We sell pet products online under our own brand, and indoor-cat owners ask for a toy that plays while they are busy. We want a self-rolling cat ball dressed in a fur band with ears and a tail, at 200,000 a year; in this class, most returns come from toys that jam with hair or arrive broken.

1. It rolls by itself on hard indoor floors, both ways, at 0.6 m/s or more, with its band and tail on.
2. It plays for 1.5 hours on a charge.
3. It charges in 2 hours or less from any USB-C lead with a plug body up to 12.35 x 6.5 mm. The port stays covered in play.
4. One control steps through three play modes, and the owner can see which is on. It rests after five minutes and wakes when the cat touches it.
5. It backs away by itself when furniture stops it.
6. The ball is at least 45 mm across, so that a cat can't take it in its mouth.
7. Without its soft trim it fits in 90 x 80 x 60 mm, for our small-parcel carton. The whole toy weighs 95 g or less.
8. The tail bears a straight pull of 50 N.
9. It still runs after ten falls from 1 m onto a hard floor.
10. The fur comes off by hand for washing. The owner can reach the turning parts and clear hair from them without a tool.
11. The ball grips smooth floors, doesn't mark them, and wipes clean with a damp cloth. It needn't stand water.
12. The battery has transport approval to UN 38.3, as we ship by air.
13. Factory cost, packed, is USD 6.50 or less.

Processes and suppliers are open.

**Design reasoning**

**What the floor and the cat ask**

The toy will weigh about 82 g, or 0.80 N. If a quarter of that rests on dragging fur with a friction of 0.5, the drag is 0.10 N. At a ball radius of 27.2 mm this takes 0.10 x 27.2 = 2.7 mN m.

The cat sets the harder load: 50 N on the tail. The fur also sheds hair beside a turning ball, so the shaft ends need covers and the owner needs a way in.

**Something must stand still**

A band fixed to the ball would roll under it. The band needs a carrier that doesn't turn, and the drive needs something to push against.

| Layout | Result |
|---|---|
| Weight hung inside the ball | 25 g hung 10 mm below the axle gives at most 0.025 x 9.81 x 10 = 2.5 mN m, about the drag alone, and the band still has no carrier |
| Motor and cell in the carrier | They lie under the fur, where the cat bites, and washing the fur bares them |
| Motor in the ball, turning it against a light ring | Full motor torque, and no wire crosses the joint |

I take the third. The ring tips about 20 degrees until its fur meets the floor, and then the ball rolls. The fur's lower edge is about 48 mm from the axle, so it touches √(48² − 27.2²) = 40 mm behind it. A running torque of 6.3 mN m puts at most 6.3/40 = 0.16 N on the fur, less than the quarter of the weight (0.20 N) assumed above.

A second motor could steer, but it adds gears and a second bridge to a USD 6.50 toy. Turns are left to uneven drag and collisions.

**Forty to one inside a 54 mm ball**

The motor is a flat-sided N20: 15,000 rpm free, 1 mN m stalled, 0.22 mN m running. Two stages for this reduction need about 10:64 teeth each. At module 0.4 the intermediate gear would reach 14.8 + 12.8 = 27.6 mm from the axle, outside the shell's 24 mm room. Three stages fit: 9:30, 10:34 and 10:36, or 40.8:1.

- Torque: 0.22 x 40.8 x 0.7 = 6.3 mN m running and 29 mN m stalled, against 2.7 needed.
- Speed: 78% of 15,000 rpm over 40.8 is 287 rpm, or 0.82 m/s. At 3.3 V it is about 0.70 m/s.
- Teeth: the last pinion carries about 9 mN m stalled, or 4.5 N at 2 mm radius. Over 3 mm of face, with a form factor of 0.3, that is 4.5 / (3 x 0.4 x 0.3) = 12.5 MPa.

The wheels carry 0.1 mm of backlash. A mesh 0.12 mm too close uses 2 x 0.12 x tan 20° = 0.09 mm of it. Acetal runs on nylon at every mesh. The first and second gears turn on 1.5 mm needle rollers held at both ends, under a closed cover.

**Fifty newtons through two small poles**

The ring hangs on two nylon hubs, so each pole takes 25 N, centred about 3 mm outside its bushes. The output shaft runs in one bush at its pole and one in the plate. The idle pin has no bearing in the plate, so its pole takes two bushes end to end. Over 5.6 mm of effective length their edge pressure is 25/(2.5 x 5.6) + 6 x 25 x 6.05/(2.5 x 5.6²) = 13 MPa.

Both shafts are 2.44 mm stainless steel. Bending at the outer bush is at most 25 x 4.55 = 114 N mm, or 80 MPa. Outside its bush the output shaft has two flats, 1.7 mm apart, and there 25 x 3.05 = 76 N mm gives 77 MPa. The tail's eye has about 14.6 mm² beside its hole, which gives 3.4 MPa.

**Getting the hair out**

The hubs' square ends drop into open seats in the ring, and a snap-on retainer closes them. With the band off, lift the retainer and the ball comes out. Screwed bearing caps would need a tool. Each hub has a collar that laps the ball's boss by 1 mm to keep hair off the shaft.

Hubs fixed to shafts that stay in the ball would leave a gap of only about 0.7 mm to draw hair out through, so both pull off by hand. The drive hub slides on the output shaft's flats with 0.1 mm of play. Stalled, 29 mN m would press close-fitting flats with at most 3 x 29 / (2 x 4.3 x 0.87²) = 13 MPa. With the play only their edges bear at first, and harder, so the hub's wear over many reversals is to be tested. The idle hub is pressed on its pin, which slides out of the bushes with it and can't slip into the ball. In play the ring's seats hold both hubs, as each 10 mm collar stands behind a slot of about 6.3 mm.

The band is a sewn tube whose inner fold lies in the ring's channel. A loop of elastic, 50 mm across when slack, holds it there and stretches over the retainer. The band also presses the retainer's catches shut.

**One skin for grip, button and port**

The skin is silicone, 1.9 mm thick, with 48 flutes. Its 27 mm openings stretch over the 50.6 mm shell, 1.9 times their size. Lugs in the shell's screw grooves stop it from turning. The charging flap and the button are part of it, which saves two pieces and their fitting. The shell's window is at least 13 x 7.2 mm.

**Cell, board and leads**

The cell is a protected 300 mAh pouch, 6 mm thick, taped to the plate with 1.3 mm left below the board. The board carries the USB-C charger (0.25 A), controller, motor bridge, button switch, tap sensor, lamps and a shunt that reports a stall. Three cell leads and two motor leads end in plugs of 3 and 2 poles, on the motor side, away from the gears. The plugs bear 1 A, against 0.8 A stalled at 3.7 V and 0.8 x 4.2/3.7 = 0.91 A on a full cell. That is close, so the stall current must be measured, and limited by the controller if it is higher.

**Pieces at 200,000 a year**

This volume pays for moulds and heading tools. Heading saves the swarf and cycle time of turned shafts, which serves the cost aim.

| Pieces | Material | Process and what it asks |
|---|---|---|
| Ring, retainer | PC | Injection moulded; slots and windows open along the draw |
| Gear shell, motor shell | PC | Injection moulded; slides for the motor shell's window and plunger way |
| Plate, gear cover | ABS | Injection moulded; drafted ribs and posts |
| Hubs, first and output gears | PA6 | Injection moulded |
| Pinion, second gear | Acetal | Injection moulded |
| Skin, plunger | Silicone | Compression moulded; the skin on a loose mandrel |
| Output shaft, idle pin | Stainless steel 304 | Cold headed, knurls rolled; the output shaft's flats milled, as pressing would spread them and they must pass a 2.5 mm bush |
| Board | FR4 | Etched, placed, reflowed on one side |
| Cell tape | Foam | Die cut |
| Fur panels, ear panels | Fabric | Shaped over pads, sewn |
| Motor, cell, switch, plugs, sockets, bushes, gear pins, screws, elastic, pom-pom, cord | – | Bought |

**Order of assembly**

1. Plate: bush, gear pins, motor, pinion, first and second gears, output shaft with its gear, then the cover.
2. Gear shell with its bush.
3. Tape, cell, board and plugs.
4. Motor shell with bushes and plunger; three screws; skin.
5. Drive hub onto its shaft, and idle hub, with its pin pressed in, into its bushes.
6. Ball into ring, retainer, tail tied to the eye, band.

**Check against the brief**

1. Speed: to be tested, as the drag is assumed. Calculation gives 0.82 m/s at 3.7 V and 0.70 at 3.3 V.
2. Play: to be tested. Nonstop, 300 / (200 + 15) mA gives 1.4 h, so 1.5 h needs the motor to pause about 8% of the time. It rests for 1 s after every 6 s, or 14%, and 300 / (171 + 15) gives 1.6 h, less what the starts draw.
3. Charging: to be tested. The window passes the plug and the flap covers it; 300 mAh at 0.25 A is 1.2 h plus the final taper.
4. Modes, rest and waking: the parts are on the board; to be tested.
5. Backing away: to be tested against furniture. Fully stalled, the fur carries 29/40 = 0.72 N of the toy's 0.80 N, so the ball is close to lifting. A stall also takes 29/27.2 = 1.07 N of grip, with only 0.08 N left on the ball, so it slips first and the shunt reports no stall. In all three modes the controller therefore also reverses on a timer: after every 6 s of running it rests for 1 s and goes the other way. This cuts some free runs short, at 0.82 x 6 = 4.9 m. To roll back, the ball must overcome 0.10 N of drag with 0.60 N resting on it, which takes a friction of 0.17.
6. Ball: met, 54.4 mm against at least 45.
7. Size and mass: met, 79.2 x 68 x 54.4 mm in 90 x 80 x 60, and 82 g of 95.
8. Tail: to be tested. Eye, shafts and bushes hold by calculation: the shafts' 80 MPa is under 304's yield of about 205, the bushes' 13 under the 20 or so they bear at rest, and the eye's 3.4, even fivefold at its hole, under PC's 60; the ring's bending, the hubs' seats, the drive hub's flats under a sharp pull, the knot and the cord are open. The eye also lies 4.6 mm below the axle, so a sharp pull turns the ring and back-drives the gears until the two line up. If they don't give way in time, 50 x 4.6 = 230 mN m puts (230/7.2) / (3 x 0.4 x 0.3) = 89 MPa on the last mesh, over acetal's 65. This must be worked out before release; the remedy is a slip clutch, as an eye level with the axle would spare the gears only from pulls in the ring's plane, and the ring tips in play.
9. Falls: to be tested.
10. Fur: the band is meant to stretch off by hand, but its inner fold, about 201 mm round, must pass the retainer's 216 mm. Whether the knit and its seams give that is to be tested, and may take a stretch stitch; the pom-pom's cord must be untied. Hair: to be tested. The ball lifts out without a tool, and the hubs then slide off, with 0.1 mm of play on the output shaft and 0.06 mm between idle pin and bushes. That bares the bosses and the shaft's end. Still open are the pull that a hub needs when hair is wound behind it, and whether the bushes stay in their poles. The hubs are loose until the ball is back in the ring. The retainer is awkward, as a nail must push its barbs back while the tabs are lifted; if owners can't manage that, the catches need finger levers.
11. Floor: silicone wipes clean; grip and marking to be tested. There are no water seals.
12. UN 38.3: to be tested, with the cell's supplier.
13. Cost: not costed, so USD 6.50 isn't shown; pieces, assembly and packing must be quoted. One motor, moulded gears, headed shafts and the one-piece skin serve it.

The speed is open-loop and falls as the cell empties. By the sum above it sinks below 0.6 m/s near 2.9 V, so the controller must cut off above that.

design.py (build123d, millimetres) builds the pieces and their assembly, and ends with product, the parts list, where each made piece names the folder of its shop programs. Its other words: bodies: what moves as one, the first standing still; joins: how the copies of a body hold; joints: a tree, each at 0 in the pose drawn; after: joints that move first; stops: copies that meet at the end of a range; couples: gears, screws, belts and cables; followers: pushed along until they touch; rolls: how it runs on the floor; cables: drawn only; order: each copy with the way it comes from, and how far; show: about six seconds of the product at work; along: threaded on before the wire is fixed; planet: wheels on a carrier; in_place: wound, tied or threaded where it sits; limbs: a latch, tab or flap that bends as part of its piece; yearly: how many are made in a year; spec: the ratings, loads, sizes and flows of such a product; drives: what moves each axis. Part 1 of 2:

FILE: design.py
"""Rolling cat ball: a motor in the ball turns it against a clear ring that wears a fur band."""
import math
import random
from functools import cache

from build123d import *


DRAFT = 1  # degrees, on moulded walls
CORE_DRAFT = 0.6  # degrees, on ribs, bosses and bores
PLAY = 0.2  # between moulded pieces that run
PRESS = 0.012  # a light fit that only centres: each pressed piece also has a knurl or a flat, or is trapped at both ends
LEAD_IN = 0.3
ROOT_R = 0.3  # in the inside corners of mouldings

# The ball's pieces are drawn about its centre, with its axis along z and the motor on the +z side.
BALL_D = 54.4
BALL_R = BALL_D / 2
BALL_CLOCK = 60  # the button stands so many degrees from the top
SKIN_HALF = 21.8  # from the equator to the flat rim
SKIN_OPENING_R = 13.5
FLUTES = 48
FLUTE_DEPTH = 0.65
FLUTE_R = 2.5
FLUTE_END = 38  # the latitude at which a flute runs out
LUG_DEPTH = 1.2
FLAP_W, FLAP_EDGE_Z, FLAP_ROOT_Z, FLAP_SLIT = 15, 5.8, 18, 0.6
FLAP_INNER_Y, FLAP_OPEN, TEAR_STOP_D = 14, 110, 1.3
FLAP_GRIP = 0.25  # the flap's plug is squeezed so much at each side of the window
SCOOP_W, SCOOP_L, SCOOP_SLOPE = 8, 2.6, 35  # a dish for a fingernail, before the flap's edge
LIP_W, LIP_L, LIP_GAP = 9, 1.2, 0.9  # there the flap's edge stands off the shell
BUTTON_D, BUTTON_MOAT, MEMBRANE = 5, 2, 0.7

SHELL_R = 25.3
SHELL_WALL = 1.3
ROOM_R = SHELL_R - SHELL_WALL
RIM_GAP = 0.2  # between the shells' rims, so that their bosses clamp the plate
SHOULDER_Z = 19.6  # the step that the skin's rim sits in
CAP_EDGE_Z, CAP_TOP_Z = 21, 23.3
BUSH_BORE, BUSH_D, BUSH_L, BUSH_BOSS_D = 2.5, 4.5, 3, 6.8  # sintered bush
POLE_OUTER_Z, POLE_FLOOR = 24.7, 1.2  # the poles' bushes go in from outside, close under the hubs that trap them
DRIVE_BUSHES, IDLE_BUSHES = 1, 2  # the idle pin has no bearing in the plate, so its pole takes two bushes end to end
SCREW_D, SCREW_HEAD_D, SCREW_HEAD_H = 1.7, 3.2, 1.4
SCREW_LONG, SCREW_SHORT = 8, 6
PILOT_D, PILOT_L, SCREW_HOLE_D, BOSS_D, POST_D, CORING_D = 1.3, 5.6, 2, 4, 3.6, 1.8
SHELL_PILOT_D = 1.4  # wider than in ABS, as PC cracks round a tight screw
SCREW_CIRCLE_R, SCREW_ANGLES = 19.8, (60, 180, 300)
GROOVE_W, GROOVE_WALL, GROOVE_FLOOR_Z = 3.8, 1.25, 2.3
RIB = 1
WINDOW_W, WINDOW_H, WINDOW_CORNER_D = 13, 7.2, 4  # passes a USB-C plug body of 12.35 x 6.5

PLATE_R, PLATE_HALF, RIM_HALF = 23.75, 0.8, 2.2
MOTOR_X = 11.5
MOTOR_D, MOTOR_FLATS, MOTOR_L, MOTOR_BOSS_D = 12, 10, 15, 4  # N20 can
MOTOR_SHAFT_D, MOTOR_SHAFT_FLAT, MOTOR_SHAFT_L, MOTOR_TAG_Y = 1, 0.3, 6, 4
MOTOR_REAR_Z = PLATE_HALF + MOTOR_L
MOTOR_HOLES, MOTOR_HOLE_L = [(0, -4.5), (0, 4.5)], 2.5  # the two tapped holes in the face of an N20
MOTOR_SCREW_D, MOTOR_SCREW_PITCH, MOTOR_SCREW_L, MOTOR_SCREW_HEAD_H = 1.6, 0.35, 3, 1.3  # ISO 7045
MOTOR_SCREW_Z = 0.3 - PLATE_HALF  # the heads are sunk, to clear the first gear
MOTOR_BOSS_PLAY = 0.04
CRADLE_H = 6
CELL_W, CELL_L, CELL_T, CELL_HEAD = 20, 31.5, 6, 4.5  # 602030 pouch with its protection board
CELL_X = -5.3
TAPE_W, TAPE_L, TAPE_T, TAPE_CORNER = 14, 20, 0.5, 2
CELL_Z = PLATE_HALF + TAPE_T

BOARD_R, BOARD_Z, BOARD_T = 20.3, 8.6, 1
BOARD_TOP = BOARD_Z + BOARD_T
BOARD_POSTS = [(8.8, 10.5), (8.8, -10.5)]
BOARD_PORT_Y, BOARD_BUTTON_Y = 19, -16.1
PORT_MOUTH_Y = 19.4  # USB-C receptacle
PORT_Z = BOARD_TOP + 1.6  # the middle of receptacle, switch and plugs
SWITCH_Y, SWITCH_REACH, SWITCH_TRAVEL = -14, 2, 0.2
CELL_SOCKET, MOTOR_SOCKET = (-8.6, 6.9, 180), (-4.5, 0, 90)  # x, y and angle of the JST SH sockets
CELL_POLES, MOTOR_POLES = 3, 2  # the cell's third lead is its thermistor's
SOCKET_MOUTH, PLUG_NOSE, PLUG_GRIP, PLUG_PITCH = 2.6, 3, 2, 1  # JST SH
WIRE_D = 0.8  # 30 AWG
GUIDE_W, GUIDE_Y, GUIDE_FLOOR_Y, WELL_D = 10.4, -17.2, -19.4, 8.2  # the button's membrane flexes into the well
PLUNGER_D, PLUNGER_HEAD_D, PLUNGER_HEAD_H, PLUNGER_BARB = 2.2, 4, 1, 0.4
PLUNGER_GAP, OVERTRAVEL = 0.2, 0.6  # the stem, of 80 Shore A, takes up what is left of the stroke when the switch has closed
PLUNGER_STROKE = PLUNGER_GAP + SWITCH_TRAVEL + OVERTRAVEL
PLUNGER_TIP_Y = SWITCH_Y - SWITCH_REACH - PLUNGER_GAP
PLUNGER_TOP_Y = GUIDE_FLOOR_Y - PLUNGER_STROKE - PLUNGER_HEAD_H

MODULE, PRESSURE_ANGLE, SHIFT, DEDENDUM = 0.4, 20, 0.4, 1.45
BACKLASH = 0.1  # all off the wheels; the meshes run from 0.12 too close to 0.15 too far apart
STAGES = (9, 30), (10, 34), (10, 36)  # teeth of pinion and wheel, from the motor on
CENTRES = [MODULE * (pinion + wheel) / 2 for pinion, wheel in STAGES]
RATIO = math.prod(wheel / pinion for pinion, wheel in STAGES)
GEAR_HUB_R, GEAR_RIM, ROOT_ROUND = 2.9, 1.9, 0.2
THRUST_D, THRUST_H = 3, 0.4  # a boss on the end of each cluster's pinion runs on the cover
SECOND_ANGLE = 95
PINION_Z, PINION_STOP_D, PINION_STOP_GAP = (-1.6, -5.2), 2.4, 0.6
FIRST_Z = -2.4, -4.4, -7.6  # wheel face, step, pinion end
SECOND_Z = -5, -7.4, -11.4
OUTPUT_Z = -8, -11.2, -11.9  # wheel face, other face, hub end
PIN_D, PIN_L, PIN_PLAY, PIN_BOSS_D = 1.5, 13.8, 0.08, 3.6  # needle rollers to DIN 5402-3, which are never over their length
PIN_END_PLAY = 0.3  # so that the cover seats on its rim and posts, and not on the pins
BORE_FLOOR_Z = -0.2  # of the blind bores in the plate
PIN_END_Z = BORE_FLOOR_Z - PIN_L - PIN_END_PLAY  # the floor of the blind bores in the cover
COVER_Z, COVER_WALL = OUTPUT_Z[2] - PLAY, 1.1
COVER_POSTS = [(-10, 4), (MOTOR_X, -8.6)]
SHAFT_D, SHAFT_HOLE_D, COLLAR_D = BUSH_BORE - 0.06, 3, 3.6
SHAFT_FLATS, HUB_PLAY = 1.7, 0.1  # across the output shaft's flats, on which the drive hub slips by hand
COLLAR_Z = FIRST_Z[1] - 0.3  # the shaft's collar keeps the plate's bush in its seat
TIP_D = 2.2  # of the idle pin, in its hub. Knurls stand 0.1 over their shank and bite that deep into nylon. They are drawn smooth
SHAFT_Z = BORE_FLOOR_Z - 2 * PLAY, -29.2
IDLE_Z = POLE_OUTER_Z - IDLE_BUSHES * BUSH_L - POLE_FLOOR - 2 * PLAY, -SHAFT_Z[1]  # the idle pin's inner end, and its tip
HUB_D, HUB_SQUARE = 10, 6
HUB_Z = 23.7, POLE_OUTER_Z + PLAY, 26.2, 29.3  # collar's edge, its floor, shoulder, end

# Ring, retainer and fur are drawn about the ball's centre too, with the ball's axis along y.
RING_INNER_R, RING_R, RING_HALF = 29.3, 34, 5.1
RING_WALL_R, FLANGE = 30.9, 2  # the wall and the channel lie under the fur
CHANNEL_HALF = RING_HALF - FLANGE
RING_FOOT_R = RING_WALL_R + 0.15  # the drafted wall, where it meets the flange
SKIRT_H, SKIRT_T = 2.2, 1.3  # centres the retainer on the ring
KEY_ANGLES, KEY_W = (81, 99, 261, 279), 1.2  # ribs on the ring, in notches of the skirt, let the retainer shut only with its keepers over the hubs
SKID_DEPTH, SKID_HALF = 2.2, 16  # the ring is deeper at its front and back
TAB_X, TAB_HALF, TAB_ROOT_HALF = 35.5, 6, 12  # there the retainer is wider; it is lifted by these tabs while a nail pushes the barbs back
SEAT_W, SEAT_Y = 9.2, HUB_Z[2] + 0.15
LENGTH = 79.2
EYE_W, EYE_ROOT_W, EYE_T, EYE_D = 9, 14, 3, 4
EYE_X, EYE_Z = LENGTH - TAB_X - EYE_W / 2, -CHANNEL_HALF - EYE_T / 2
TAIL_PULL = 50  # N
CATCH_ANGLES, CATCH_W, CATCH_BARB, CATCH_SLIT = (68, 112, 248, 292), 4.6, 0.55, 1  # in the channel, under the band
CATCH_T = 1.15, 0.85, 0.6  # at the root, the hook and the tip
CATCH_R, CATCH_LEDGE_Z, CATCH_TIP_Z = RING_FOOT_R + 0.15, -2.6, 0.4 - RING_HALF  # the tips end inside the ring's flange
CATCH_HOOK_Z = CATCH_LEDGE_Z - PLAY
SLOT_W, SLOT_R = CATCH_W + 3 * PLAY, 32.85  # the bar outside each slot stops its catch before it is overbent

# The band is a tube of two fur panels, sewn inside out and turned. Its inner fold lies in the ring's channel, with the elastic in it.
CLOTH, SEAM_ALLOWANCE = 0.3, 6  # the fur's knitted backing, and what is turned in at each seam
FUR_SEAM_Z, FUR_GAP = 0.5, 0.1  # the level of both seams; the room left at the ring
UPPER_FOLD = (RING_WALL_R + PLAY + SKIRT_T + FUR_GAP,) * 2  # half axes along x and y: it lies on the retainer's skirt
LOWER_FOLD = RING_FOOT_R + 2 * FUR_GAP, SLOT_R - FUR_GAP  # it rides over the keys and the catches, and presses those shut
FUR_WAIST = TAB_X + 0.8, RING_R + 2 * FUR_GAP  # round the retainer and its tabs
ELASTIC_D = 2.5
FUR_INNER_R, FUR_CREST_R, FUR_SHOULDER_R, FUR_FOLD_R, FUR_R = 34.8, 43, 47, 51.8, 52.5
FUR_LEDGE_H, FUR_LIP_H = CHANNEL_HALF + FUR_SEAM_Z - FUR_GAP - CLOTH, RING_HALF - FUR_SEAM_Z + FUR_GAP + CLOTH  # on the ring's flange, and over the retainer
# Sections of the two panels from the ring out: radius, height from the seam, and height of the locks
UPPER_FUR = [(32, FUR_LIP_H, 0), (FUR_INNER_R, 7, 1.8), (37, 9.2, 2.4), (39.5, 11, 2.8), (FUR_CREST_R, 11.8, 3), (FUR_SHOULDER_R, 11, 3), (50.5, 9, 2.4), (FUR_R, 6.2, 0)]
LOWER_FUR = [(FUR_INNER_R - 0.2, FUR_LEDGE_H, 0), (FUR_INNER_R + 0.1, 6.8, 0), (38, 10.3, 2), (FUR_CREST_R, 11.8, 2.6), (FUR_SHOULDER_R, 10.3, 2.6), (51.4, 7, 0)]
OVER_EYE = FUR_LEDGE_H, FUR_LEDGE_H - FUR_GAP, 0.8, 0.8, 4.5, 5  # the lower panel's heights where it clears the eye and the cord
LOCK_SECTION = (0, 0), (0.27, 0), (0.55, 1), (0.72, 1)  # along the pitch, and up
FUR_LOCKS, FUR_SWAY, FRINGE, INNER_FRINGE = 76, 1.7, 4.4, 2.6
EAR_L, EAR_W, EAR_T, PLUSH, EAR_SEAM_R = 43, 26, 9.6, 1, 0.4
EAR_ALLOWANCE, EAR_ROOT = 5, 6  # turned in along the ear's seam; so much of its length is caught in the band's seam
EAR_MIDDLE = EAR_L / 2 - EAR_ROOT
EAR_PLEAT, PLEAT_R = [(4, 2.5, -0.3), (12, -0.5, 1), (21, -8.5, -0.3)], 2.5  # a fold in the ear's front: x, y and depth
EARS = [(254.5, 54, -16, 32), (276, 53, -8, -13)]  # angle and radius of the root; splay and droop in degrees
POMPOM_R, POMPOM_LOCK, POMPOM_STREAKS, POMPOM_ROWS = 16.3, 3.4, 60, 12
POMPOM_AT = (-8.5, -92.5, POMPOM_R - 0.5)
CORD_D = 2.2
CORD_RUN = [(35, -18, 2), (26, -31, 1.2), (26, -41, 1.5), (32, -50, 2), (26, -59, 2), (13, -70, 4)]  # the cord's way over the floor


def polar(radius, angle):
    return radius * math.cos(math.radians(angle)), radius * math.sin(math.radians(angle))


def bearing(start, end):
    return math.degrees(math.atan2(end[1] - start[1], end[0] - start[0]))


def leg(hypotenuse, other):
    return math.sqrt(hypotenuse**2 - other**2)


def first_gear_centre():
    """Where the first gear meshes with both the motor's pinion and the second gear."""
    span = math.dist(MOTOR_AT, SECOND_AT)
    corner = math.degrees(math.acos((CENTRES[0] ** 2 + span**2 - CENTRES[1] ** 2) / (2 * CENTRES[0] * span)))
    x, y = polar(CENTRES[0], bearing(MOTOR_AT, SECOND_AT) - corner)
    return MOTOR_X + x, y


def meshed(stage, pinion_at, pinion_angle, wheel_at):
    """The angle at which a stage's wheel takes its pinion's tooth in a gap."""
    pinion, wheel = STAGES[stage]
    line = bearing(pinion_at, wheel_at)
    return line + 180 - (180 - (line - pinion_angle) * pinion) / wheel


MOTOR_AT, SECOND_AT = (MOTOR_X, 0), polar(CENTRES[2], SECOND_ANGLE)
FIRST_AT = first_gear_centre()
FIRST_PHASE = meshed(0, MOTOR_AT, 0, FIRST_AT)
SECOND_PHASE = meshed(1, FIRST_AT, FIRST_PHASE, SECOND_AT)
OUTPUT_PHASE = meshed(2, SECOND_AT, SECOND_PHASE, (0, 0))
MOTOR_SCREWS = [(MOTOR_X + x, y) for x, y in MOTOR_HOLES]
SHELL_SCREWS = [polar(SCREW_CIRCLE_R, angle) for angle in SCREW_ANGLES]
BOTTOM = Align.CENTER, Align.CENTER, Align.MIN
CROSSWISE = Location((0, 0, PORT_Z), (-90, 0, 0))  # z along the ball's y, through port and button


# Shapes that several pieces share

def turned(*points):
    """A solid of revolution about z through (radius, z) points."""
    with BuildPart() as solid:
        with BuildSketch(Plane.XZ):
            with BuildLine():
                Polyline(*points, close=True)
            make_face()
        revolve(axis=Axis.Z)
    return solid.part


def post(d, tip, root, draft=CORE_DRAFT):
    """A boss or a core pin on the z axis, d across at its tip."""
    return turned((0, tip), (d / 2, tip), (d / 2 + abs(root - tip) * math.tan(math.radians(draft)), root), (0, root))


def bore(d, floor, mouth, draft=0):
    """A hole on the z axis with a lead-in at its mouth."""
    way, r = math.copysign(1, mouth - floor), d / 2 + abs(mouth - floor) * math.tan(math.radians(draft))
    return turned((0, floor), (d / 2, floor), (r, mouth - way * LEAD_IN), (r + LEAD_IN / 2, mouth), (0, mouth))


def drafted(outline, root, tip, draft=CORE_DRAFT):
    """An outline at z = root, drawn out to z = tip with draft."""
    with BuildPart() as solid:
        with BuildSketch():
            add(outline)
        extrude(amount=abs(tip - root), taper=draft)
        if tip < root:
            mirror(about=Plane.XY, mode=Mode.REPLACE)
    return solid.part.moved(Location((0, 0, root)))


def pad(w, h, radius=0.0, at=(0, 0)):
    with BuildSketch() as outline:
        with Locations(at):
            RectangleRounded(w, h, radius) if radius else Rectangle(w, h)
    return outline.sketch


def globe(radius):
    with BuildPart() as solid:
        Sphere(radius, rotation=(0, 0, 15))
    return solid.part


def grown(size, depth, draft=CORE_DRAFT):
    """The width at the root of what is size wide at its tip."""
    return size + 2 * depth * math.tan(math.radians(draft))


def inside_corners(part):
    """The sharp inside edges of a moulding, but for the floors of small bores."""
    faces = {}
    for face in part.faces():
        for edge in face.edges():
            faces.setdefault(edge, []).append(face)
    found = []
    for edge, pair in faces.items():
        at = edge @ 0.5
        first, second = pair[0].normal_at(at), pair[-1].normal_at(at)
        in_bore = edge.geom_type == GeomType.CIRCLE and edge.is_closed and edge.radius < 3.5 and (first + second).dot(edge.arc_center - at) > 0
        if first.dot(second) < 0.7 and not in_bore and part.is_inside(at + (first - second) * 0.02):
            found.append(edge)
    return ShapeList(found)


# Shell

def dome(radius, inset, side):
    """Half the ball's outline, inset from the shell's outside: flank, shoulder and cap."""
    shoulder, edge_r = SHOULDER_Z - inset, SKIN_OPENING_R - inset
    edge, top = CAP_EDGE_Z - inset, CAP_TOP_Z - inset
    with BuildPart() as solid:
        with BuildSketch(Plane.XZ):
            with BuildLine():
                ThreePointArc((radius, 0), polar(radius, 25), (leg(radius, shoulder), shoulder))
                Polyline((leg(radius, shoulder), shoulder), (edge_r, shoulder), (edge_r - 0.1, edge))
                TangentArc((0, top), (edge_r - 0.1, edge), tangent=(1, 0))
                Polyline((0, top), (0, 0), (radius, 0))
            make_face()
            if side < 0:
                mirror(about=Plane.XZ, mode=Mode.REPLACE)
        revolve(axis=Axis.Z)
    return solid.part.rotate(Axis.Z, 15)


def shell_outside(side):
    return dome(SHELL_R, 0, side)


def shell_room(side):
    return dome(ROOM_R, SHELL_WALL, side)


def in_shell(features, side):
    """Bosses and ribs, ended inside the shell's wall."""
    with BuildPart() as solid:
        add(features)
        add(dome(SHELL_R - SHELL_WALL / 2, SHELL_WALL / 2, side), mode=Mode.INTERSECT)
    return solid.part


def pole_ends(side):
    """The outer and the inner end of a pole's boss, and the number of its bushes."""
    count = IDLE_BUSHES if side > 0 else DRIVE_BUSHES
    return side * POLE_OUTER_Z, side * (POLE_OUTER_Z - count * BUSH_L - POLE_FLOOR), count


def pole_boss(side):
    """The bushes' boss goes through the cap. Outside, the hub's collar laps it."""
    (outer, inner, _), r = pole_ends(side), BUSH_BOSS_D / 2
    return turned((0, inner), (r, inner), (r + 0.06, side * (CAP_TOP_Z - SHELL_WALL / 2)), (r, outer), (0, outer))


def bush_seat(mouth, end, count=1):
    """A seat for so many bushes with its shoulder, and the shaft's way beyond it."""
    shoulder = mouth + math.copysign(count * BUSH_L, end - mouth)
    return [bore(BUSH_D - PRESS, shoulder, mouth), post(SHAFT_HOLE_D, end, shoulder)]


def channels(width, floor):
    """At each shell screw, a round-ended channel that opens outward and rises from z = floor."""
    w, reach = grown(width, SHELL_R - floor), 12
    with BuildSketch() as outline:
        with Locations((SCREW_CIRCLE_R + reach / 2, 0)):
            SlotCenterToCenter(reach, w)
    return [drafted(outline.sketch, SHELL_R, floor).rotate(Axis.Z, angle) for angle in SCREW_ANGLES]


def screw_grooves():
    return channels(GROOVE_W, GROOVE_FLOOR_Z)


def port_window(inset=0.0, reach=BALL_R + 1):
    depth = reach - BOARD_PORT_Y + 3
    outline = pad(grown(WINDOW_W - 2 * inset, depth), grown(WINDOW_H - 2 * inset, depth), grown(WINDOW_CORNER_D - 2 * inset, depth) / 2)
    return drafted(outline, reach, reach - depth).moved(CROSSWISE)


def plunger_way(reach=BALL_R + 1):
    well, stem = WELL_D / 2, (PLUNGER_D + PLAY) / 2
    mouth = grown(WELL_D, reach + GUIDE_FLOOR_Y) / 2
    return turned((0, GUIDE_Y + 0.5), (stem, GUIDE_Y + 0.5), (stem, GUIDE_FLOOR_Y + LEAD_IN), (stem + LEAD_IN, GUIDE_FLOOR_Y), (well, GUIDE_FLOOR_Y), (mouth, -reach), (0, -reach)).moved(CROSSWISE)


def boss_corings(more=0.0):
    """Under the skin, the screw bosses are cored from outside."""
    return [post(CORING_D + more, more - PLATE_HALF - PILOT_L - SHELL_WALL, -SHELL_R).moved(Location(at)) for at in SHELL_SCREWS]


def make_gear_shell():
    boss_root = -leg(SHELL_R, SCREW_CIRCLE_R - BOSS_D)
    tie = drafted(pad(6, grown(RIB, 14), at=(SCREW_CIRCLE_R + 4, 0)), -14, -PLATE_HALF - PLAY)
    with BuildPart() as shell:
        add(shell_outside(-1))
        add(shell_room(-1), mode=Mode.SUBTRACT)
        add(pole_boss(-1))
        add(in_shell([post(BOSS_D, -PLATE_HALF, boss_root).moved(Location(at)) for at in SHELL_SCREWS] + [tie.rotate(Axis.Z, angle) for angle in SCREW_ANGLES], -1))
        with Locations(*SHELL_SCREWS):
            add(bore(SHELL_PILOT_D, -PLATE_HALF - PILOT_L, -PLATE_HALF, CORE_DRAFT), mode=Mode.SUBTRACT)
        add(bush_seat(*pole_ends(-1)) + boss_corings(), mode=Mode.SUBTRACT)
        fillet(inside_corners(shell.part).filter_by_position(Axis.Z, -SHELL_R, -RIM_HALF), ROOT_R)
    return shell.part


def plunger_guide():
    """A block with a rounded foot, hung from the shell round the plunger's well."""
    half, high, lean = GUIDE_W / 2, SHOULDER_Z - PORT_Z, math.tan(math.radians(CORE_DRAFT))
    root = grown(GUIDE_W, high + half) / 2
    with BuildPart() as guide:
        with BuildSketch(Plane((0, GUIDE_Y, PORT_Z), x_dir=(1, 0, 0), z_dir=(0, -1, lean))) as outline:
            Polygon((-half, -half), (half, -half), (root, high), (-root, high), align=None)
            fillet(outline.vertices().group_by(Axis.Y)[0], 4.5)
        extrude(amount=10)
    return guide.part


def make_motor_shell():
    key = drafted(pad(4, grown(RIB, 10), at=(PLATE_R + 0.8, 0)), 11, PLATE_HALF + PLAY)
    with BuildPart() as shell:
        add(shell_outside(1))
        add(shell_room(1), mode=Mode.SUBTRACT)
        split(bisect_by=Plane.XY.offset(RIM_GAP))
        add(pole_boss(1))
        add(in_shell([*channels(GROOVE_W + 2 * GROOVE_WALL, PLATE_HALF), plunger_guide(), key], 1))
        add(screw_grooves(), mode=Mode.SUBTRACT)
        with Locations(*SHELL_SCREWS):
            add(post(SCREW_HOLE_D, PLATE_HALF, GROOVE_FLOOR_Z, 0), mode=Mode.SUBTRACT)
        add(bush_seat(*pole_ends(1)), mode=Mode.SUBTRACT)
        add([port_window(), plunger_way()], mode=Mode.SUBTRACT)
        fillet(inside_corners(shell.part), ROOT_R)
    return shell.part


def make_plunger():
    """Its barb is pushed through the guide, and keeps it there while the skin goes on."""
    stem, head, barb = PLUNGER_D / 2, PLUNGER_HEAD_D / 2, PLUNGER_D / 2 + PLUNGER_BARB
    neck, under = PLUNGER_TIP_Y - GUIDE_Y, PLUNGER_TIP_Y - PLUNGER_TOP_Y - PLUNGER_HEAD_H
    with BuildPart() as plunger:
        add(turned((0, 0), (stem - PLAY, 0), (barb, neck - LEAD_IN), (barb, neck), (stem, neck), (stem, under), (head, under), (head, under + PLUNGER_HEAD_H), (0, under + PLUNGER_HEAD_H)))
        fillet(plunger.edges().sort_by(Axis.Z)[-1], LEAD_IN)
    return plunger.part


# Skin

def skin_room():
    """The inside of the skin: the shell with its shoulders, and the two openings."""
    flank = leg(SHELL_R, SHOULDER_Z)
    with BuildPart() as room:
        with BuildSketch(Plane.XZ):
            with BuildLine():
                ThreePointArc((flank, -SHOULDER_Z), (SHELL_R, 0), (flank, SHOULDER_Z))
                for side in (-1, 1):
                    Polyline(*[(r, side * z) for r, z in ((flank, SHOULDER_Z), (SKIN_OPENING_R, SHOULDER_Z), (SKIN_OPENING_R, SKIN_HALF - 0.4), (SKIN_OPENING_R + 0.4, SKIN_HALF), (0, SKIN_HALF))])
                Line((0, -SKIN_HALF), (0, SKIN_HALF))
            make_face()
        revolve(axis=Axis.Z)
    return room.part.rotate(Axis.Z, 15)


def flute():
    """One flute's cutter: its arc is flatter than the ball, so that it runs out toward the poles."""
    end_r, end_z = polar(BALL_R, FLUTE_END)
    sag = BALL_R - FLUTE_DEPTH - end_r
    arc = (end_z**2 + sag**2) / (2 * sag)
    spine = Axis((BALL_R - FLUTE_DEPTH - arc, 0, 0), (0, 1, 0))
    with BuildPart() as cutter:
        with BuildSketch():
            with Locations((BALL_R - FLUTE_DEPTH + FLUTE_R, 0)):
                Circle(FLUTE_R)
        revolve(axis=spine, revolution_arc=2 * FLUTE_END)
    return cutter.part.rotate(spine, -FLUTE_END)


def flap_slit():
    with BuildPart() as slit:
        with BuildSketch(Plane.XZ.offset(-FLAP_INNER_Y)):
            with Locations((0, FLAP_EDGE_Z + 10)):
                RectangleRounded(FLAP_W + 2 * FLAP_SLIT, 20 + 2 * FLAP_SLIT, 3 + FLAP_SLIT)
                RectangleRounded(FLAP_W, 20, 3, mode=Mode.SUBTRACT)
            Rectangle(2 * FLAP_W, 2 * FLAP_ROOT_Z, mode=Mode.INTERSECT)
            with Locations(*[(side * (FLAP_W + FLAP_SLIT) / 2, FLAP_ROOT_Z) for side in (-1, 1)]):
                Circle(TEAR_STOP_D / 2)
        extrude(amount=-BALL_R)
    return slit.part


def nail_scoop():
    """A dish that runs down to the shell before the flap's edge."""
    floor = leg(SHELL_R, FLAP_EDGE_Z) - 0.5
    with BuildPart() as scoop:
        with BuildSketch(Plane.XZ.offset(-floor)):
            with Locations((0, FLAP_EDGE_Z)):
                RectangleRounded(SCOOP_W, 2 * SCOOP_L, SCOOP_L - 0.5)
        extrude(amount=floor - BALL_R - 0.5, taper=-SCOOP_SLOPE)
        split(bisect_by=Plane.XY.offset(FLAP_EDGE_Z - FLAP_SLIT / 2), keep=Keep.BOTTOM)
    return scoop.part


def flap_lip(length, radius):
    """The middle of the flap's edge, so far up the flap and out to that radius."""
    with BuildPart() as lip:
        with Locations((0, FLAP_INNER_Y, FLAP_EDGE_Z - FLAP_SLIT / 2)):
            Box(LIP_W, BALL_R, length + FLAP_SLIT / 2, align=(Align.CENTER, Align.MIN, Align.MIN))
        add(globe(radius), mode=Mode.INTERSECT)
    return lip.part


def lip_rebate():
    return flap_lip(LIP_L, SHELL_R + LIP_GAP)


def make_skin():
    button = Rotation(90 - math.degrees(math.asin(PORT_Z / SHELL_R)), 0, 0)
    moat_r, moat_floor = BUTTON_D / 2 + BUTTON_MOAT, SHELL_R + MEMBRANE
    with BuildPart() as lugs:
        add([*channels(GROOVE_W - PLAY, GROOVE_FLOOR_Z + SCREW_HEAD_H + 1), port_window(-FLAP_GRIP)])
        add(globe(SHELL_R - LUG_DEPTH), mode=Mode.SUBTRACT)
        add(post(PLUNGER_HEAD_D + PLAY, PLUNGER_TOP_Y, -BALL_R).moved(CROSSWISE))
        add(globe(SHELL_R + 0.4), mode=Mode.INTERSECT)
    with BuildPart() as moat:
        add(turned((0, 20), (moat_r - 0.4, 20), (moat_r + 0.2, BALL_R + 1), (0, BALL_R + 1)))
        add(globe(moat_floor), mode=Mode.SUBTRACT)
    with BuildPart() as pip:
        add(post(BUTTON_D, BALL_R, SHELL_R + 0.3, 8))
        add(globe(BALL_R - 0.1), mode=Mode.INTERSECT)
    with BuildPart() as skin:
        add(globe(BALL_R))
        Box(BALL_D + 1, BALL_D + 1, 2 * SKIN_HALF, mode=Mode.INTERSECT)
        fillet(skin.faces().filter_by(GeomType.PLANE).edges(), 1)
        with PolarLocations(0, FLUTES, 180 / FLUTES):
            add(flute(), mode=Mode.SUBTRACT)
        add(flap_lip(2 * LIP_L, BALL_R - 0.1))  # the flutes stop short of the lip
        add([skin_room(), lip_rebate()], mode=Mode.SUBTRACT)
        add(moat.part.moved(button), mode=Mode.SUBTRACT)
        add([pip.part.moved(button), lugs.part])
        add([flap_slit(), nail_scoop()], mode=Mode.SUBTRACT)
    return skin.part


# Plate and gear cover

def can_outline(more=0.0):
    with BuildSketch() as outline:
        Circle(MOTOR_D / 2 + more)
        Rectangle(MOTOR_FLATS + 2 * more, 2 * MOTOR_D, mode=Mode.INTERSECT)
    return outline.sketch


def gear_outline(more):
    """The line round the gears and the cover's posts, and so much further out."""
    room = [MODULE * (wheel / 2 + 1 - SHIFT) + 0.7 for _, wheel in STAGES]
    circles = [(FIRST_AT, room[0]), (SECOND_AT, room[1]), (COVER_POSTS[0], 4.4), ((0, 0), room[2]), (COVER_POSTS[1], 4.4)]
    pairs = list(zip(circles, circles[1:] + circles[:1]))
    normals = [bearing(a, b) - math.degrees(math.acos((ra - rb) / math.dist(a, b))) for (a, ra), (b, rb) in pairs]
    rim = lambda at, r, angle: Vector(at) + Vector(polar(r + more, angle))
    with BuildSketch() as outline:
        with BuildLine():
            for k, (this, following) in enumerate(pairs):
                start, sweep_by = normals[k - 1], (normals[k] - normals[k - 1]) % 360
                ThreePointArc(*[rim(*this, start + sweep_by * f) for f in (0, 0.5, 1)])
                Line(rim(*this, normals[k]), rim(*following, normals[k]))
        make_face()
    return outline.sketch


def make_plate():
    rim = [(PLATE_R - RIB, RIM_HALF), (PLATE_R - LEAD_IN, RIM_HALF), (PLATE_R, RIM_HALF - 2 * LEAD_IN)]
    rest, cradle_top = grown(RIB, BOARD_Z), PLATE_HALF + CRADLE_H
    rests = [pad(rest, 4, at=(CELL_X - CELL_W / 2 - 1.1, y)) for y in (-7, 7)]
    rests += [pad(5, rest, at=(-8.5, -CELL_L / 2 - 1.1)), pad(4, rest, at=(0, CELL_L / 2 + 1.1))]
    with BuildPart() as plate:
        add(turned((0, PLATE_HALF), (PLATE_R - RIB, PLATE_HALF), *rim, *[(r, -z) for r, z in rim[::-1]], (PLATE_R - RIB, -PLATE_HALF), (0, -PLATE_HALF)).rotate(Axis.Z, 15))
        # Gaps in the rim clock the two shells
        with Locations((0, 0, PLATE_HALF)):
            with PolarLocations(PLATE_R, len(SCREW_ANGLES), SCREW_ANGLES[0]):
                Box(4, GROOVE_W + 2 * GROOVE_WALL + 2 * PLAY, RIM_HALF, align=BOTTOM, mode=Mode.SUBTRACT)
            with Locations((PLATE_R, 0)):
                Box(4, RIB + 2 * PLAY, RIM_HALF, align=BOTTOM, mode=Mode.SUBTRACT)
        with Locations((0, 0, -PLATE_HALF - RIM_HALF)):
            with PolarLocations(PLATE_R, len(SCREW_ANGLES), SCREW_ANGLES[0]):
                Box(4, RIB + 2 * PLAY, RIM_HALF, align=BOTTOM, mode=Mode.SUBTRACT)
        # Motor side: cradle, posts for the board, and rests that also fence the cell
        with Locations(MOTOR_AT):
            add(drafted(can_outline(RIB + 0.2), PLATE_HALF, cradle_top))
            add(drafted(can_outline(0.12), cradle_top, PLATE_HALF), mode=Mode.SUBTRACT)
            add(drafted(can_outline(0.12 + LEAD_IN / 2), cradle_top, cradle_top - LEAD_IN, 30), mode=Mode.SUBTRACT)
            add(bore(MOTOR_BOSS_D + MOTOR_BOSS_PLAY, -PLATE_HALF, PLATE_HALF), mode=Mode.SUBTRACT)
        with Locations(*BOARD_POSTS):
            add(post(POST_D, BOARD_Z, PLATE_HALF))
            add(bore(PILOT_D, BOARD_Z - PILOT_L, BOARD_Z, CORE_DRAFT), mode=Mode.SUBTRACT)
        add([drafted(outline, PLATE_HALF, BOARD_Z) for outline in rests])
        # Gear side: the cover's pilot rib and posts, the pins' bosses and the shaft's bearing
        add(drafted(gear_outline(0.05), -PLATE_HALF, -PLATE_HALF - RIB, 5))
        add(drafted(gear_outline(-RIB), -PLATE_HALF - RIB, -PLATE_HALF, 5), mode=Mode.SUBTRACT)
        with Locations(*COVER_POSTS):
            add(post(POST_D, COVER_Z, -PLATE_HALF))
            add(bore(PILOT_D, COVER_Z + PILOT_L, COVER_Z, CORE_DRAFT), mode=Mode.SUBTRACT)
        for at, face in ((FIRST_AT, FIRST_Z[0]), (SECOND_AT, SECOND_Z[0])):
            with Locations(at):
                add(post(PIN_BOSS_D, face + PLAY, -PLATE_HALF))
                add(bore(PIN_D - PRESS, BORE_FLOOR_Z, face + PLAY), mode=Mode.SUBTRACT)
        add(post(BUSH_BOSS_D, FIRST_Z[1], -PLATE_HALF))
        # The shaft's bore goes right through, so that the mould's core pin is held at both ends
        add(bush_seat(FIRST_Z[1], PLATE_HALF), mode=Mode.SUBTRACT)
        with Locations(*SHELL_SCREWS):
            Cylinder(SCREW_HOLE_D / 2, 2 * PLATE_HALF, mode=Mode.SUBTRACT)
        fillet(inside_corners(plate.part), ROOT_R)
        with Locations(*[Location((*at, -PLATE_HALF), (180, 0, 0)) for at in MOTOR_SCREWS]):
            CounterBoreHole((MOTOR_SCREW_D + PLAY) / 2, (SCREW_HEAD_D + LEAD_IN) / 2, MOTOR_SCREW_Z + PLATE_HALF, 2 * PLATE_HALF)
    return plate.part


def cover_room():
    return drafted(gear_outline(0.2), -PLATE_HALF, COVER_Z, DRAFT)


def make_gear_cover():
    outside = COVER_Z - COVER_WALL
    with BuildPart() as cover:
        add(drafted(gear_outline(0.2 + COVER_WALL), -PLATE_HALF, outside, DRAFT))
        fillet(cover.faces().sort_by(Axis.Z)[0].edges(), 1.4)
        add(cover_room(), mode=Mode.SUBTRACT)
        fillet(cover.edges().filter_by_position(Axis.Z, COVER_Z - 0.01, COVER_Z + 0.01), 0.4)
        for at, face in ((FIRST_AT, FIRST_Z[2]), (SECOND_AT, SECOND_Z[2])):
            with Locations(at):
                add([post(PIN_BOSS_D, face - PLAY, COVER_Z), post(PIN_BOSS_D + PLAY, PIN_END_Z - COVER_WALL, outside)])
                add(bore(PIN_D + PLAY / 2, PIN_END_Z, face - PLAY, CORE_DRAFT), mode=Mode.SUBTRACT)
        # A stop under the motor's shaft keeps the pinion on
        with Locations(MOTOR_AT):
            add(post(PINION_STOP_D, PLATE_HALF - MOTOR_SHAFT_L - PINION_STOP_GAP, COVER_Z))
        add(bore(SHAFT_HOLE_D, outside, COVER_Z, CORE_DRAFT), mode=Mode.SUBTRACT)
        with Locations(*COVER_POSTS):
            add(post(SCREW_HOLE_D, outside, COVER_Z, 0), mode=Mode.SUBTRACT)
        fillet(inside_corners(cover.part), ROOT_R)
        chamfer(cover.faces().sort_by(Axis.Z)[-1].inner_wires()[0].edges(), PLAY)
    return cover.part


# Gears, shaft and hubs

def teeth(count, pinion):
    """An involute outline with a tooth on +x. Pinions are shifted out, wheels shifted in. Each gap runs on straight to a round root, which clears the mate's tips."""
    shift, pressure = SHIFT if pinion else -SHIFT, math.radians(PRESSURE_ANGLE)
    pitch, step = MODULE * count / 2, 360 / count
    base, root, tip = pitch * math.cos(pressure), pitch + MODULE * (shift - DEDENDUM), pitch + MODULE * (shift + 1)
    involute = lambda angle: math.tan(angle) - angle
    at_base = (MODULE * (math.pi / 2 + 2 * shift * math.tan(pressure)) - (0 if pinion else BACKLASH)) / (2 * pitch) + involute(pressure)
    half = lambda r: math.degrees(at_base - involute(math.acos(min(base / r, 1))))
    flank = [Vector(polar(r, half(r) - step / 2)) for r in (base + (tip - base) * f for f in (0, 0.12, 0.35, 0.65, 1))]
    foot = Vector(root + ROOT_ROUND, flank[0].Y)
    side = [Edge.make_spline(flank), Edge.make_line(flank[0], foot)]
    gap = [*side, *[edge.mirror(Plane.XZ) for edge in side], Edge.make_three_point_arc(foot, (root, 0), (foot.X, -foot.Y))]
    land = Edge.make_three_point_arc(*[polar(tip, way * half(tip)) for way in (-1, 0, 1)])
    one = [land, *[edge.rotate(Axis.Z, step / 2) for edge in gap]]
    return Face(Wire([edge.rotate(Axis.Z, k * step) for k in range(count) for edge in one]))


def toothed(count, pinion, top, bottom):
    with BuildPart() as gear:
        with BuildSketch(Plane.XY.offset(bottom)):
            add(teeth(count, pinion))
        extrude(amount=top - bottom)
    return gear.part


def web_recesses(count, top, bottom, web):
    """Both faces of a wheel are cored down to a web between hub and rim."""
    rim, middle = MODULE * count / 2 - GEAR_RIM, (top + bottom) / 2
    with BuildPart() as recesses:
        for face, floor in ((top, middle + web / 2), (bottom, middle - web / 2)):
            add(turned((GEAR_HUB_R, face), (GEAR_HUB_R + 0.2, floor), (rim - 0.2, floor), (rim, face)))
        fillet(recesses.edges().filter_by(GeomType.CIRCLE).filter_by_position(Axis.Z, bottom + 0.1, top - 0.1), ROOT_R)
    return recesses.part


def cluster(stage, levels):
    face, step, end = levels
    with BuildPart() as gear:
        add([toothed(STAGES[stage][1], False, face, step), toothed(STAGES[stage + 1][0], True, step, end + THRUST_H), post(THRUST_D, end, end + THRUST_H, 0)])
        add(web_recesses(STAGES[stage][1], face, step, 1.3), mode=Mode.SUBTRACT)
        add(bore(PIN_D + PIN_PLAY, end, face), mode=Mode.SUBTRACT)
    return gear.part


def shaft_flat(top, bottom):
    """What the flat takes off the motor's shaft."""
    with BuildPart() as flat:
        with Locations((MOTOR_SHAFT_FLAT, 0, bottom)):
            Box(MOTOR_SHAFT_D / 2, MOTOR_SHAFT_D, top - bottom, align=(Align.MIN, Align.CENTER, Align.MIN))
    return flat.part


def make_pinion():
    with BuildPart() as pinion:
        add(toothed(STAGES[0][0], True, *PINION_Z))
        add(bore(MOTOR_SHAFT_D - PRESS, PINION_Z[1], PINION_Z[0]), mode=Mode.SUBTRACT)
        add(shaft_flat(PINION_Z[0] - LEAD_IN, PINION_Z[1]))
    return pinion.part


def make_first_gear():
    return cluster(0, FIRST_Z)


def make_second_gear():
    return cluster(1, SECOND_Z)


def make_output_gear():
    face, back, end = OUTPUT_Z
    with BuildPart() as gear:
        add([toothed(STAGES[2][1], False, face, back), turned((0, end), (GEAR_HUB_R - 0.1, end), (GEAR_HUB_R, back), (0, back))])
        add(web_recesses(STAGES[2][1], face, back, 1.6), mode=Mode.SUBTRACT)
        add(bore(SHAFT_D - PRESS, end, face), mode=Mode.SUBTRACT)
    return gear.part


def shaft_profile():
    r, big, (inner, end), seat = SHAFT_D / 2, COLLAR_D / 2, SHAFT_Z, OUTPUT_Z[0]
    collar = [(r, seat), (big - 0.2, seat), (big, seat + 0.2), (big, COLLAR_Z - 0.2), (big - 0.2, COLLAR_Z), (r, COLLAR_Z)]
    return [(0, end), (r - LEAD_IN, end), (r, end + LEAD_IN), *collar, (r, inner - LEAD_IN), (r - LEAD_IN, inner), (0, inner)]


def make_output_shaft():
    """Knurled under the output gear. Two flats at its end turn the drive hub."""
    with BuildPart() as shaft:
        add(turned(*shaft_profile()))
        with Locations(*[(side * (SHAFT_FLATS + SHAFT_D) / 2, 0, -POLE_OUTER_Z) for side in (-1, 1)]):
            Box(SHAFT_D, 2 * SHAFT_D, HUB_Z[3] - POLE_OUTER_Z, align=(Align.CENTER, Align.CENTER, Align.MAX), mode=Mode.SUBTRACT)
    return shaft.part


def idle_profile():
    """From the inner end outward: the shank, the cone that the hub is pressed up to, and the knurled tip."""
    r, tip, (inner, end), floor = SHAFT_D / 2, TIP_D / 2, IDLE_Z, HUB_Z[1]
    return [(0, inner), (r - LEAD_IN, inner), (r, inner + LEAD_IN), (r, floor + 0.05), (tip, floor + LEAD_IN), (tip, end - LEAD_IN), (tip - LEAD_IN, end), (0, end)]


def make_idle_pin():
    """Knurled under its hub, with which it slides out of the bushes by hand."""
    with BuildPart() as pin:
        add(turned(*idle_profile()))
    return pin.part


def hub_with(hole):
    """A square for the ring's seat, and a collar that laps the pole's boss to keep hair out. Natural nylon: it flows into the knurl and bears the bushes' oil."""
    edge, floor, shoulder, end = HUB_Z
    with BuildPart() as hub:
        add(post(HUB_D - 0.1, edge, shoulder, DRAFT))
        add(drafted(pad(HUB_SQUARE, HUB_SQUARE, 1), shoulder, end))
        chamfer(hub.faces().sort_by(Axis.Z)[-1].edges(), LEAD_IN)
        add(post(BUSH_BOSS_D + 4 * PLAY, floor, edge, DRAFT), mode=Mode.SUBTRACT)
        fillet(inside_corners(hub.part), ROOT_R)
        add(hole, mode=Mode.SUBTRACT)
    return hub.part


def make_idle_hub():
    """Pressed on the idle pin."""
    return hub_with(bore(TIP_D - PRESS, HUB_Z[3], HUB_Z[1]))


def make_drive_hub():
    """Flats in its bore turn it with the output shaft. It slips off by hand, so that hair can be cleared."""
    with BuildPart() as hole:
        add(bore(SHAFT_D + HUB_PLAY, HUB_Z[3], HUB_Z[1]))
        Box(SHAFT_FLATS + HUB_PLAY, HUB_D, 2 * RING_R, mode=Mode.INTERSECT)
    return hub_with(hole.part)


def make_bush():
    with BuildPart() as bush:
        Cylinder(BUSH_D / 2, BUSH_L, align=BOTTOM)
        Hole(BUSH_BORE / 2)
        chamfer(bush.edges().filter_by(GeomType.CIRCLE), 0.2)
    return bush.part


# Ring and retainer

def tail_eye():
    """A lug that widens toward the ring, so that the tail's pull is spread along it."""
    r, root, top, bottom = EYE_W / 2, (RING_R - FLANGE + 0.1, EYE_ROOT_W / 2), EYE_Z + EYE_T / 2, EYE_Z - EYE_T / 2
    x, y = polar(r, bearing((EYE_X, 0), root) - math.degrees(math.acos(r / math.dist((EYE_X, 0), root))))
    hole = EYE_D / 2
    with BuildPart() as eye:
        with BuildSketch(Plane.XY.offset(bottom)):
            with BuildLine():
                Polyline((EYE_X + x, y), root, (root[0], -root[1]), (EYE_X + x, -y))
                ThreePointArc((EYE_X + x, -y), (EYE_X + r, 0), (EYE_X + x, y))
            make_face()
        extrude(amount=EYE_T)
        chamfer(eye.edges().filter_by(Plane.XY).filter_by_position(Axis.X, root[0] + 1, LENGTH), LEAD_IN)
        with Locations((EYE_X, 0)):
            add(turned((0, top), (hole + LEAD_IN, top), (hole, top - LEAD_IN), (hole, bottom + LEAD_IN), (hole + LEAD_IN, bottom), (0, bottom)), mode=Mode.SUBTRACT)
    return eye.part


def catch_slots():
    """Each passes one catch through the flange, and leaves the wall above it as the barb's ledge."""
    inner = RING_INNER_R - 2 * PLAY
    outline = pad(SLOT_R - inner, SLOT_W, ROOT_R, ((SLOT_R + inner) / 2, 0))
    return [drafted(outline, -RING_HALF, CATCH_LEDGE_Z).rotate(Axis.Z, angle) for angle in CATCH_ANGLES]


def make_ring():
    low, floor, top = -RING_HALF, -CHANNEL_HALF, CHANNEL_HALF
    seat_w, seat_back = grown(HUB_SQUARE + PLAY, top - floor), HUB_Z[3] + LEAD_IN
    with BuildPart() as skids:
        add(turned((RING_R - FLANGE - 0.6, low + 0.5), (RING_R - FLANGE - 0.4, low - SKID_DEPTH), (RING_R - 0.6, low - SKID_DEPTH), (RING_R - 0.4, low + 0.5)).rotate(Axis.Z, 90))
        with BuildSketch(Plane.YZ):
            Polygon((-SKID_HALF, low + 0.5), (-SKID_HALF / 2, low - SKID_DEPTH - 0.2), (SKID_HALF / 2, low - SKID_DEPTH - 0.2), (SKID_HALF, low + 0.5), align=None)
        extrude(amount=RING_R, both=True, mode=Mode.INTERSECT)
    with BuildPart() as ring:
        with BuildSketch(Plane.XZ) as section:
            Polygon((RING_INNER_R, low), (RING_R, low), (RING_R, floor), (RING_FOOT_R, floor), (RING_WALL_R, top - LEAD_IN), (RING_WALL_R - LEAD_IN, top), (RING_INNER_R + 0.1, top), align=None)
            fillet(section.vertices().group_by(Axis.X)[-1], 0.3)
            fillet(section.vertices().sort_by_distance((RING_FOOT_R, floor))[0], ROOT_R)
        revolve(axis=Axis.Z)
        add([skids.part, tail_eye()])
        key = drafted(pad(2 * SKIRT_T, KEY_W, 0.4, (RING_WALL_R + PLAY, 0)), floor - ROOT_R, top)
        add([key.rotate(Axis.Z, angle) for angle in KEY_ANGLES])
        # Two seats, open at the top, take the hubs' squares
        for side in (-1, 1):
            add(drafted(pad(SEAT_W, 4, 0.6, (0, side * (SEAT_Y + 2))), low, top))
            add(drafted(pad(seat_w, 6, at=(0, side * (seat_back - 3))), top, floor), mode=Mode.SUBTRACT)
            add(drafted(pad(seat_w + 2 * LEAD_IN, 6, at=(0, side * (seat_back + LEAD_IN - 3))), top, top - 0.6, 30), mode=Mode.SUBTRACT)
        fillet(inside_corners(ring.part).filter_by(lambda edge: edge.bounding_box().size.Z > top - floor), ROOT_R)
        add(catch_slots(), mode=Mode.SUBTRACT)
    return ring.part


def catch_windows():
    """Above each barb the retainer is open, so that it is moulded without slides."""
    depth = CATCH_R - RING_INNER_R + 0.5
    outline = pad(depth, CATCH_W + 0.1, at=(CATCH_R - depth / 2, 0))
    return [drafted(outline, RING_HALF, CATCH_HOOK_Z).rotate(Axis.Z, angle) for angle in CATCH_ANGLES]


def make_retainer():
    under, barb, (root, hook, tip) = CHANNEL_HALF, RING_FOOT_R - CATCH_BARB, [CATCH_R + t for t in CATCH_T]
    skirt, hem = RING_WALL_R + PLAY, CHANNEL_HALF - SKIRT_H
    with BuildPart() as catch:
        with BuildSketch(Plane.XZ):
            Polygon((barb, under), (barb, CATCH_HOOK_Z - 0.3), (CATCH_R, CATCH_TIP_Z), (tip, CATCH_TIP_Z), (hook, CATCH_HOOK_Z), (root, under), align=None)
        extrude(amount=CATCH_W, both=True)
        add(drafted(pad(10, CATCH_W - 0.1, at=(CATCH_R, 0)), under, CATCH_TIP_Z), mode=Mode.INTERSECT)
    with BuildPart() as retainer:
        with BuildSketch(Plane.XY.offset(under)) as flange:
            Circle(RING_R)
            tab = [(leg(RING_R, TAB_ROOT_HALF) - 0.5, -TAB_ROOT_HALF), (TAB_X, -TAB_HALF), (TAB_X, TAB_HALF), (leg(RING_R, TAB_ROOT_HALF) - 0.5, TAB_ROOT_HALF)]
            Polygon(*tab, *[(-x, -y) for x, y in tab], align=None)
            fillet([corner for corner in flange.vertices() if abs(corner.Y) > 1], 3)
        extrude(amount=FLANGE)
        fillet(retainer.faces().sort_by(Axis.Z)[-1].edges(), 0.9)
        Hole(RING_INNER_R)
        # The skirt, open at both sides of each catch and notched for the keys
        add(turned((skirt, under), (skirt, hem + LEAD_IN), (skirt + LEAD_IN, hem), (skirt + SKIRT_T - 0.1, hem), (skirt + SKIRT_T, under)))
        for width, angles in ((CATCH_W + 2 * CATCH_SLIT, CATCH_ANGLES), (KEY_W + 3 * PLAY, KEY_ANGLES)):
            add([drafted(pad(4, width, at=(CATCH_R, 0)), hem, under).rotate(Axis.Z, angle) for angle in angles], mode=Mode.SUBTRACT)
        # Two keepers close the seats over the hubs
        with BuildSketch(Plane.XY.offset(under)):
            with Locations((0, SEAT_Y + 2.5), (0, -SEAT_Y - 2.5)):
                RectangleRounded(SEAT_W, 5, 0.6)
        extrude(amount=FLANGE)
        add([catch.part.rotate(Axis.Z, angle) for angle in CATCH_ANGLES])
        add(catch_windows(), mode=Mode.SUBTRACT)
        fillet(inside_corners(retainer.part).filter_by(Plane.XY).filter_by_position(Axis.Z, under - 0.01, under + 0.01).filter_by(lambda edge: edge.length > CATCH_W - 1), ROOT_R)
    return retainer.part


# Board, and the bought parts in the ball

def board_outline():
    with BuildSketch() as outline:
        Circle(BOARD_R)
        with Locations((0, BOARD_PORT_Y + 5)):
            Rectangle(2 * BOARD_R, 10, mode=Mode.SUBTRACT)
        with Locations((10 - GUIDE_W / 2 - 0.7, BOARD_BUTTON_Y - 5)):
            RectangleRounded(20, 10, 1, mode=Mode.SUBTRACT)
        with Locations((MOTOR_X - MOTOR_FLATS / 2 - 0.7 + 10, 0)):
            RectangleRounded(20, MOTOR_D + 1.4, 3, mode=Mode.SUBTRACT)
        with Locations(*SHELL_SCREWS):
            Circle(GROOVE_W / 2 + GROOVE_WALL + 0.7, mode=Mode.SUBTRACT)
        with Locations((CELL_SOCKET[0], BOARD_PORT_Y - 0.4)):
            Circle(1.8, mode=Mode.SUBTRACT)  # passes the cell's leads
    return outline.sketch


def make_board():
    with BuildPart() as board:
        with BuildSketch():
            add(board_outline())
            with Locations(*BOARD_POSTS):
                Circle(SCREW_HOLE_D / 2, mode=Mode.SUBTRACT)
        extrude(amount=BOARD_T)
    return board.part

def make_motor():
    with BuildPart() as motor:
        extrude(can_outline(), amount=MOTOR_L - 1.5)
        fillet(motor.faces().sort_by(Axis.Z)[0].edges(), 0.5)
        extrude(can_outline(-0.2), amount=MOTOR_L)
        add([post(MOTOR_BOSS_D, -1, 0, 0), post(MOTOR_BOSS_D, MOTOR_L + 0.8, MOTOR_L, 0)])
        with Locations((0, MOTOR_TAG_Y, MOTOR_L), (0, -MOTOR_TAG_Y, MOTOR_L)):
            Box(0.3, 1.4, 1.6, align=BOTTOM)
        add(post(MOTOR_SHAFT_D + 0.04, -1, MOTOR_L + 0.8, 0), mode=Mode.SUBTRACT)
        with Locations(*MOTOR_HOLES):
            Cylinder(MOTOR_SCREW_D / 2, MOTOR_HOLE_L, align=BOTTOM, mode=Mode.SUBTRACT)
    return motor.part


def make_motor_shaft():
    with BuildPart() as shaft:
        add(post(MOTOR_SHAFT_D, -MOTOR_SHAFT_L, MOTOR_L + 0.7, 0))
        chamfer(shaft.edges().sort_by(Axis.Z)[0], 0.15)
        add(shaft_flat(PINION_Z[0] - LEAD_IN - PLATE_HALF, -MOTOR_SHAFT_L), mode=Mode.SUBTRACT)
    return shaft.part


def make_cell():
    with BuildPart() as cell:
        with Locations((0, -CELL_HEAD / 2, 0)):
            Box(CELL_W, CELL_L - CELL_HEAD, CELL_T, align=BOTTOM)
        fillet(cell.edges().filter_by(Axis.Y), 1.8)
        fillet(cell.faces().sort_by(Axis.Y)[0].edges(), 0.7)
        # The protection board, taped to its head
        with Locations((0, (CELL_L - CELL_HEAD) / 2, CELL_T / 2)):
            Box(CELL_W - 1.5, CELL_HEAD, 3.6)
        fillet(cell.faces().sort_by(Axis.Y)[-1].edges(), 0.5)
    return cell.part


def make_cell_tape():
    with BuildPart() as tape:
        extrude(pad(TAPE_W, TAPE_L, TAPE_CORNER), amount=TAPE_T)
    return tape.part


def make_switch():
    with BuildPart() as switch:
        with Locations((0, 0.05)):
            Box(4.5, 2.5, 3.3, align=BOTTOM)
        with Locations((0, -1.2, PORT_Z - BOARD_TOP)):
            Box(2.1, 2 * (0.5 + SWITCH_TRAVEL), 1.3, mode=Mode.SUBTRACT)
        with Locations((-1.2, 1.4), (0, 1.4), (1.2, 1.4)):
            Box(0.45, 0.6, 0.2, align=BOTTOM)
    return switch.part


def make_switch_button():
    with BuildPart() as button:
        with Locations((0, -SWITCH_REACH, PORT_Z - BOARD_TOP)):
            Box(2, SWITCH_REACH - 0.7, 1.2, align=(Align.CENTER, Align.MIN, Align.CENTER))
    return button.part


def plug_nose(poles, more):
    """The nose of a JST SH plug, with the key along its top."""
    with BuildPart() as nose:
        with Locations((0, PLUG_NOSE / 2 - SOCKET_MOUTH, PORT_Z - BOARD_TOP)):
            Box(poles * PLUG_PITCH + 0.9 + more, PLUG_NOSE, 1.5 + more)
            with Locations((0, 0, 0.8)):
                Box(0.6 + more, PLUG_NOSE, 0.4 + more)
    return nose.part


def sh_socket(poles):
    with BuildPart() as socket:
        with Locations((0, -SOCKET_MOUTH)):
            Box(poles * PLUG_PITCH + 2, 4.25, 2.9, align=(Align.CENTER, Align.MIN, Align.MIN))
        with Locations((0, 2)), GridLocations(PLUG_PITCH, 0, poles, 1):
            Box(0.25, 1, 0.2, align=BOTTOM)
        add(plug_nose(poles, -0.03), mode=Mode.SUBTRACT)
    return socket.part


def sh_plug(poles):
    with BuildPart() as plug:
        with Locations((0, -SOCKET_MOUTH - PLUG_GRIP / 2, PORT_Z - BOARD_TOP)):
            Box(poles * PLUG_PITCH + 2, PLUG_GRIP, 2.6)
        add(plug_nose(poles, 0))
    return plug.part


def make_socket():
    return sh_socket(MOTOR_POLES)


def make_plug():
    return sh_plug(MOTOR_POLES)


def make_cell_socket():
    return sh_socket(CELL_POLES)


def make_cell_plug():
    return sh_plug(CELL_POLES)


def make_gear_pin():
    with BuildPart() as pin:
        Cylinder(PIN_D / 2, PIN_L, align=BOTTOM)
        chamfer(pin.edges().filter_by(GeomType.CIRCLE), 0.15)
    return pin.part


def screw(d, length, head_h, point):
    """A pan-head screw with a cross recess. point is the length of its tapered end."""
    r, head = d / 2, SCREW_HEAD_D / 2
    with BuildPart() as solid:
        add(turned((0, -length), (max(r - point, 0.15), -length), (r, point - length), (r, 0), (head, 0), (head, head_h - 0.6), (head - 0.5, head_h), (0, head_h)))
        with Locations((0, 0, head_h)):
            Box(1.7, 0.4, 1.6, mode=Mode.SUBTRACT)
            Box(0.4, 1.7, 1.6, mode=Mode.SUBTRACT)
    return solid.part


def make_shell_screw():
    return screw(SCREW_D, SCREW_LONG, SCREW_HEAD_H, 0.8 * SCREW_D)


def make_screw():
    return screw(SCREW_D, SCREW_SHORT, SCREW_HEAD_H, 0.8 * SCREW_D)


def make_motor_screw():
    return screw(MOTOR_SCREW_D, MOTOR_SCREW_L, MOTOR_SCREW_HEAD_H, 0.2)


# Ears, fur and tail

def ear_dome(inset):
    """One side of an ear along x from the band: the plush's face, or with an inset its back."""
    half_w = EAR_W / 2 - inset
    with BuildPart() as solid:
        with BuildSketch(Plane.XZ) as section:
            with Locations((0, PLUSH)):
                Ellipse(half_w, EAR_T / 2 - PLUSH - inset)
                Rectangle(EAR_W, EAR_T, align=(Align.MIN, Align.MIN), mode=Mode.INTERSECT)
            if not inset:
                Rectangle(half_w, PLUSH, align=(Align.MIN, Align.MIN))
                fillet(section.vertices().sort_by_distance((half_w, 0))[0], EAR_SEAM_R)
        revolve(axis=Axis.Z)
        scale(by=((EAR_L / 2 - inset) / half_w, 1, 1), about=(0, 0, 0))
    return solid.part.moved(Location((EAR_MIDDLE, 0, 0)))


def ear_height(x, y):
    """Of a panel's face over the seam; nil beside it."""
    within = 1 - (2 * (x - EAR_MIDDLE) / EAR_L) ** 2 - (2 * y / EAR_W) ** 2
    return PLUSH + (EAR_T / 2 - PLUSH) * math.sqrt(within) if within > 0 else 0
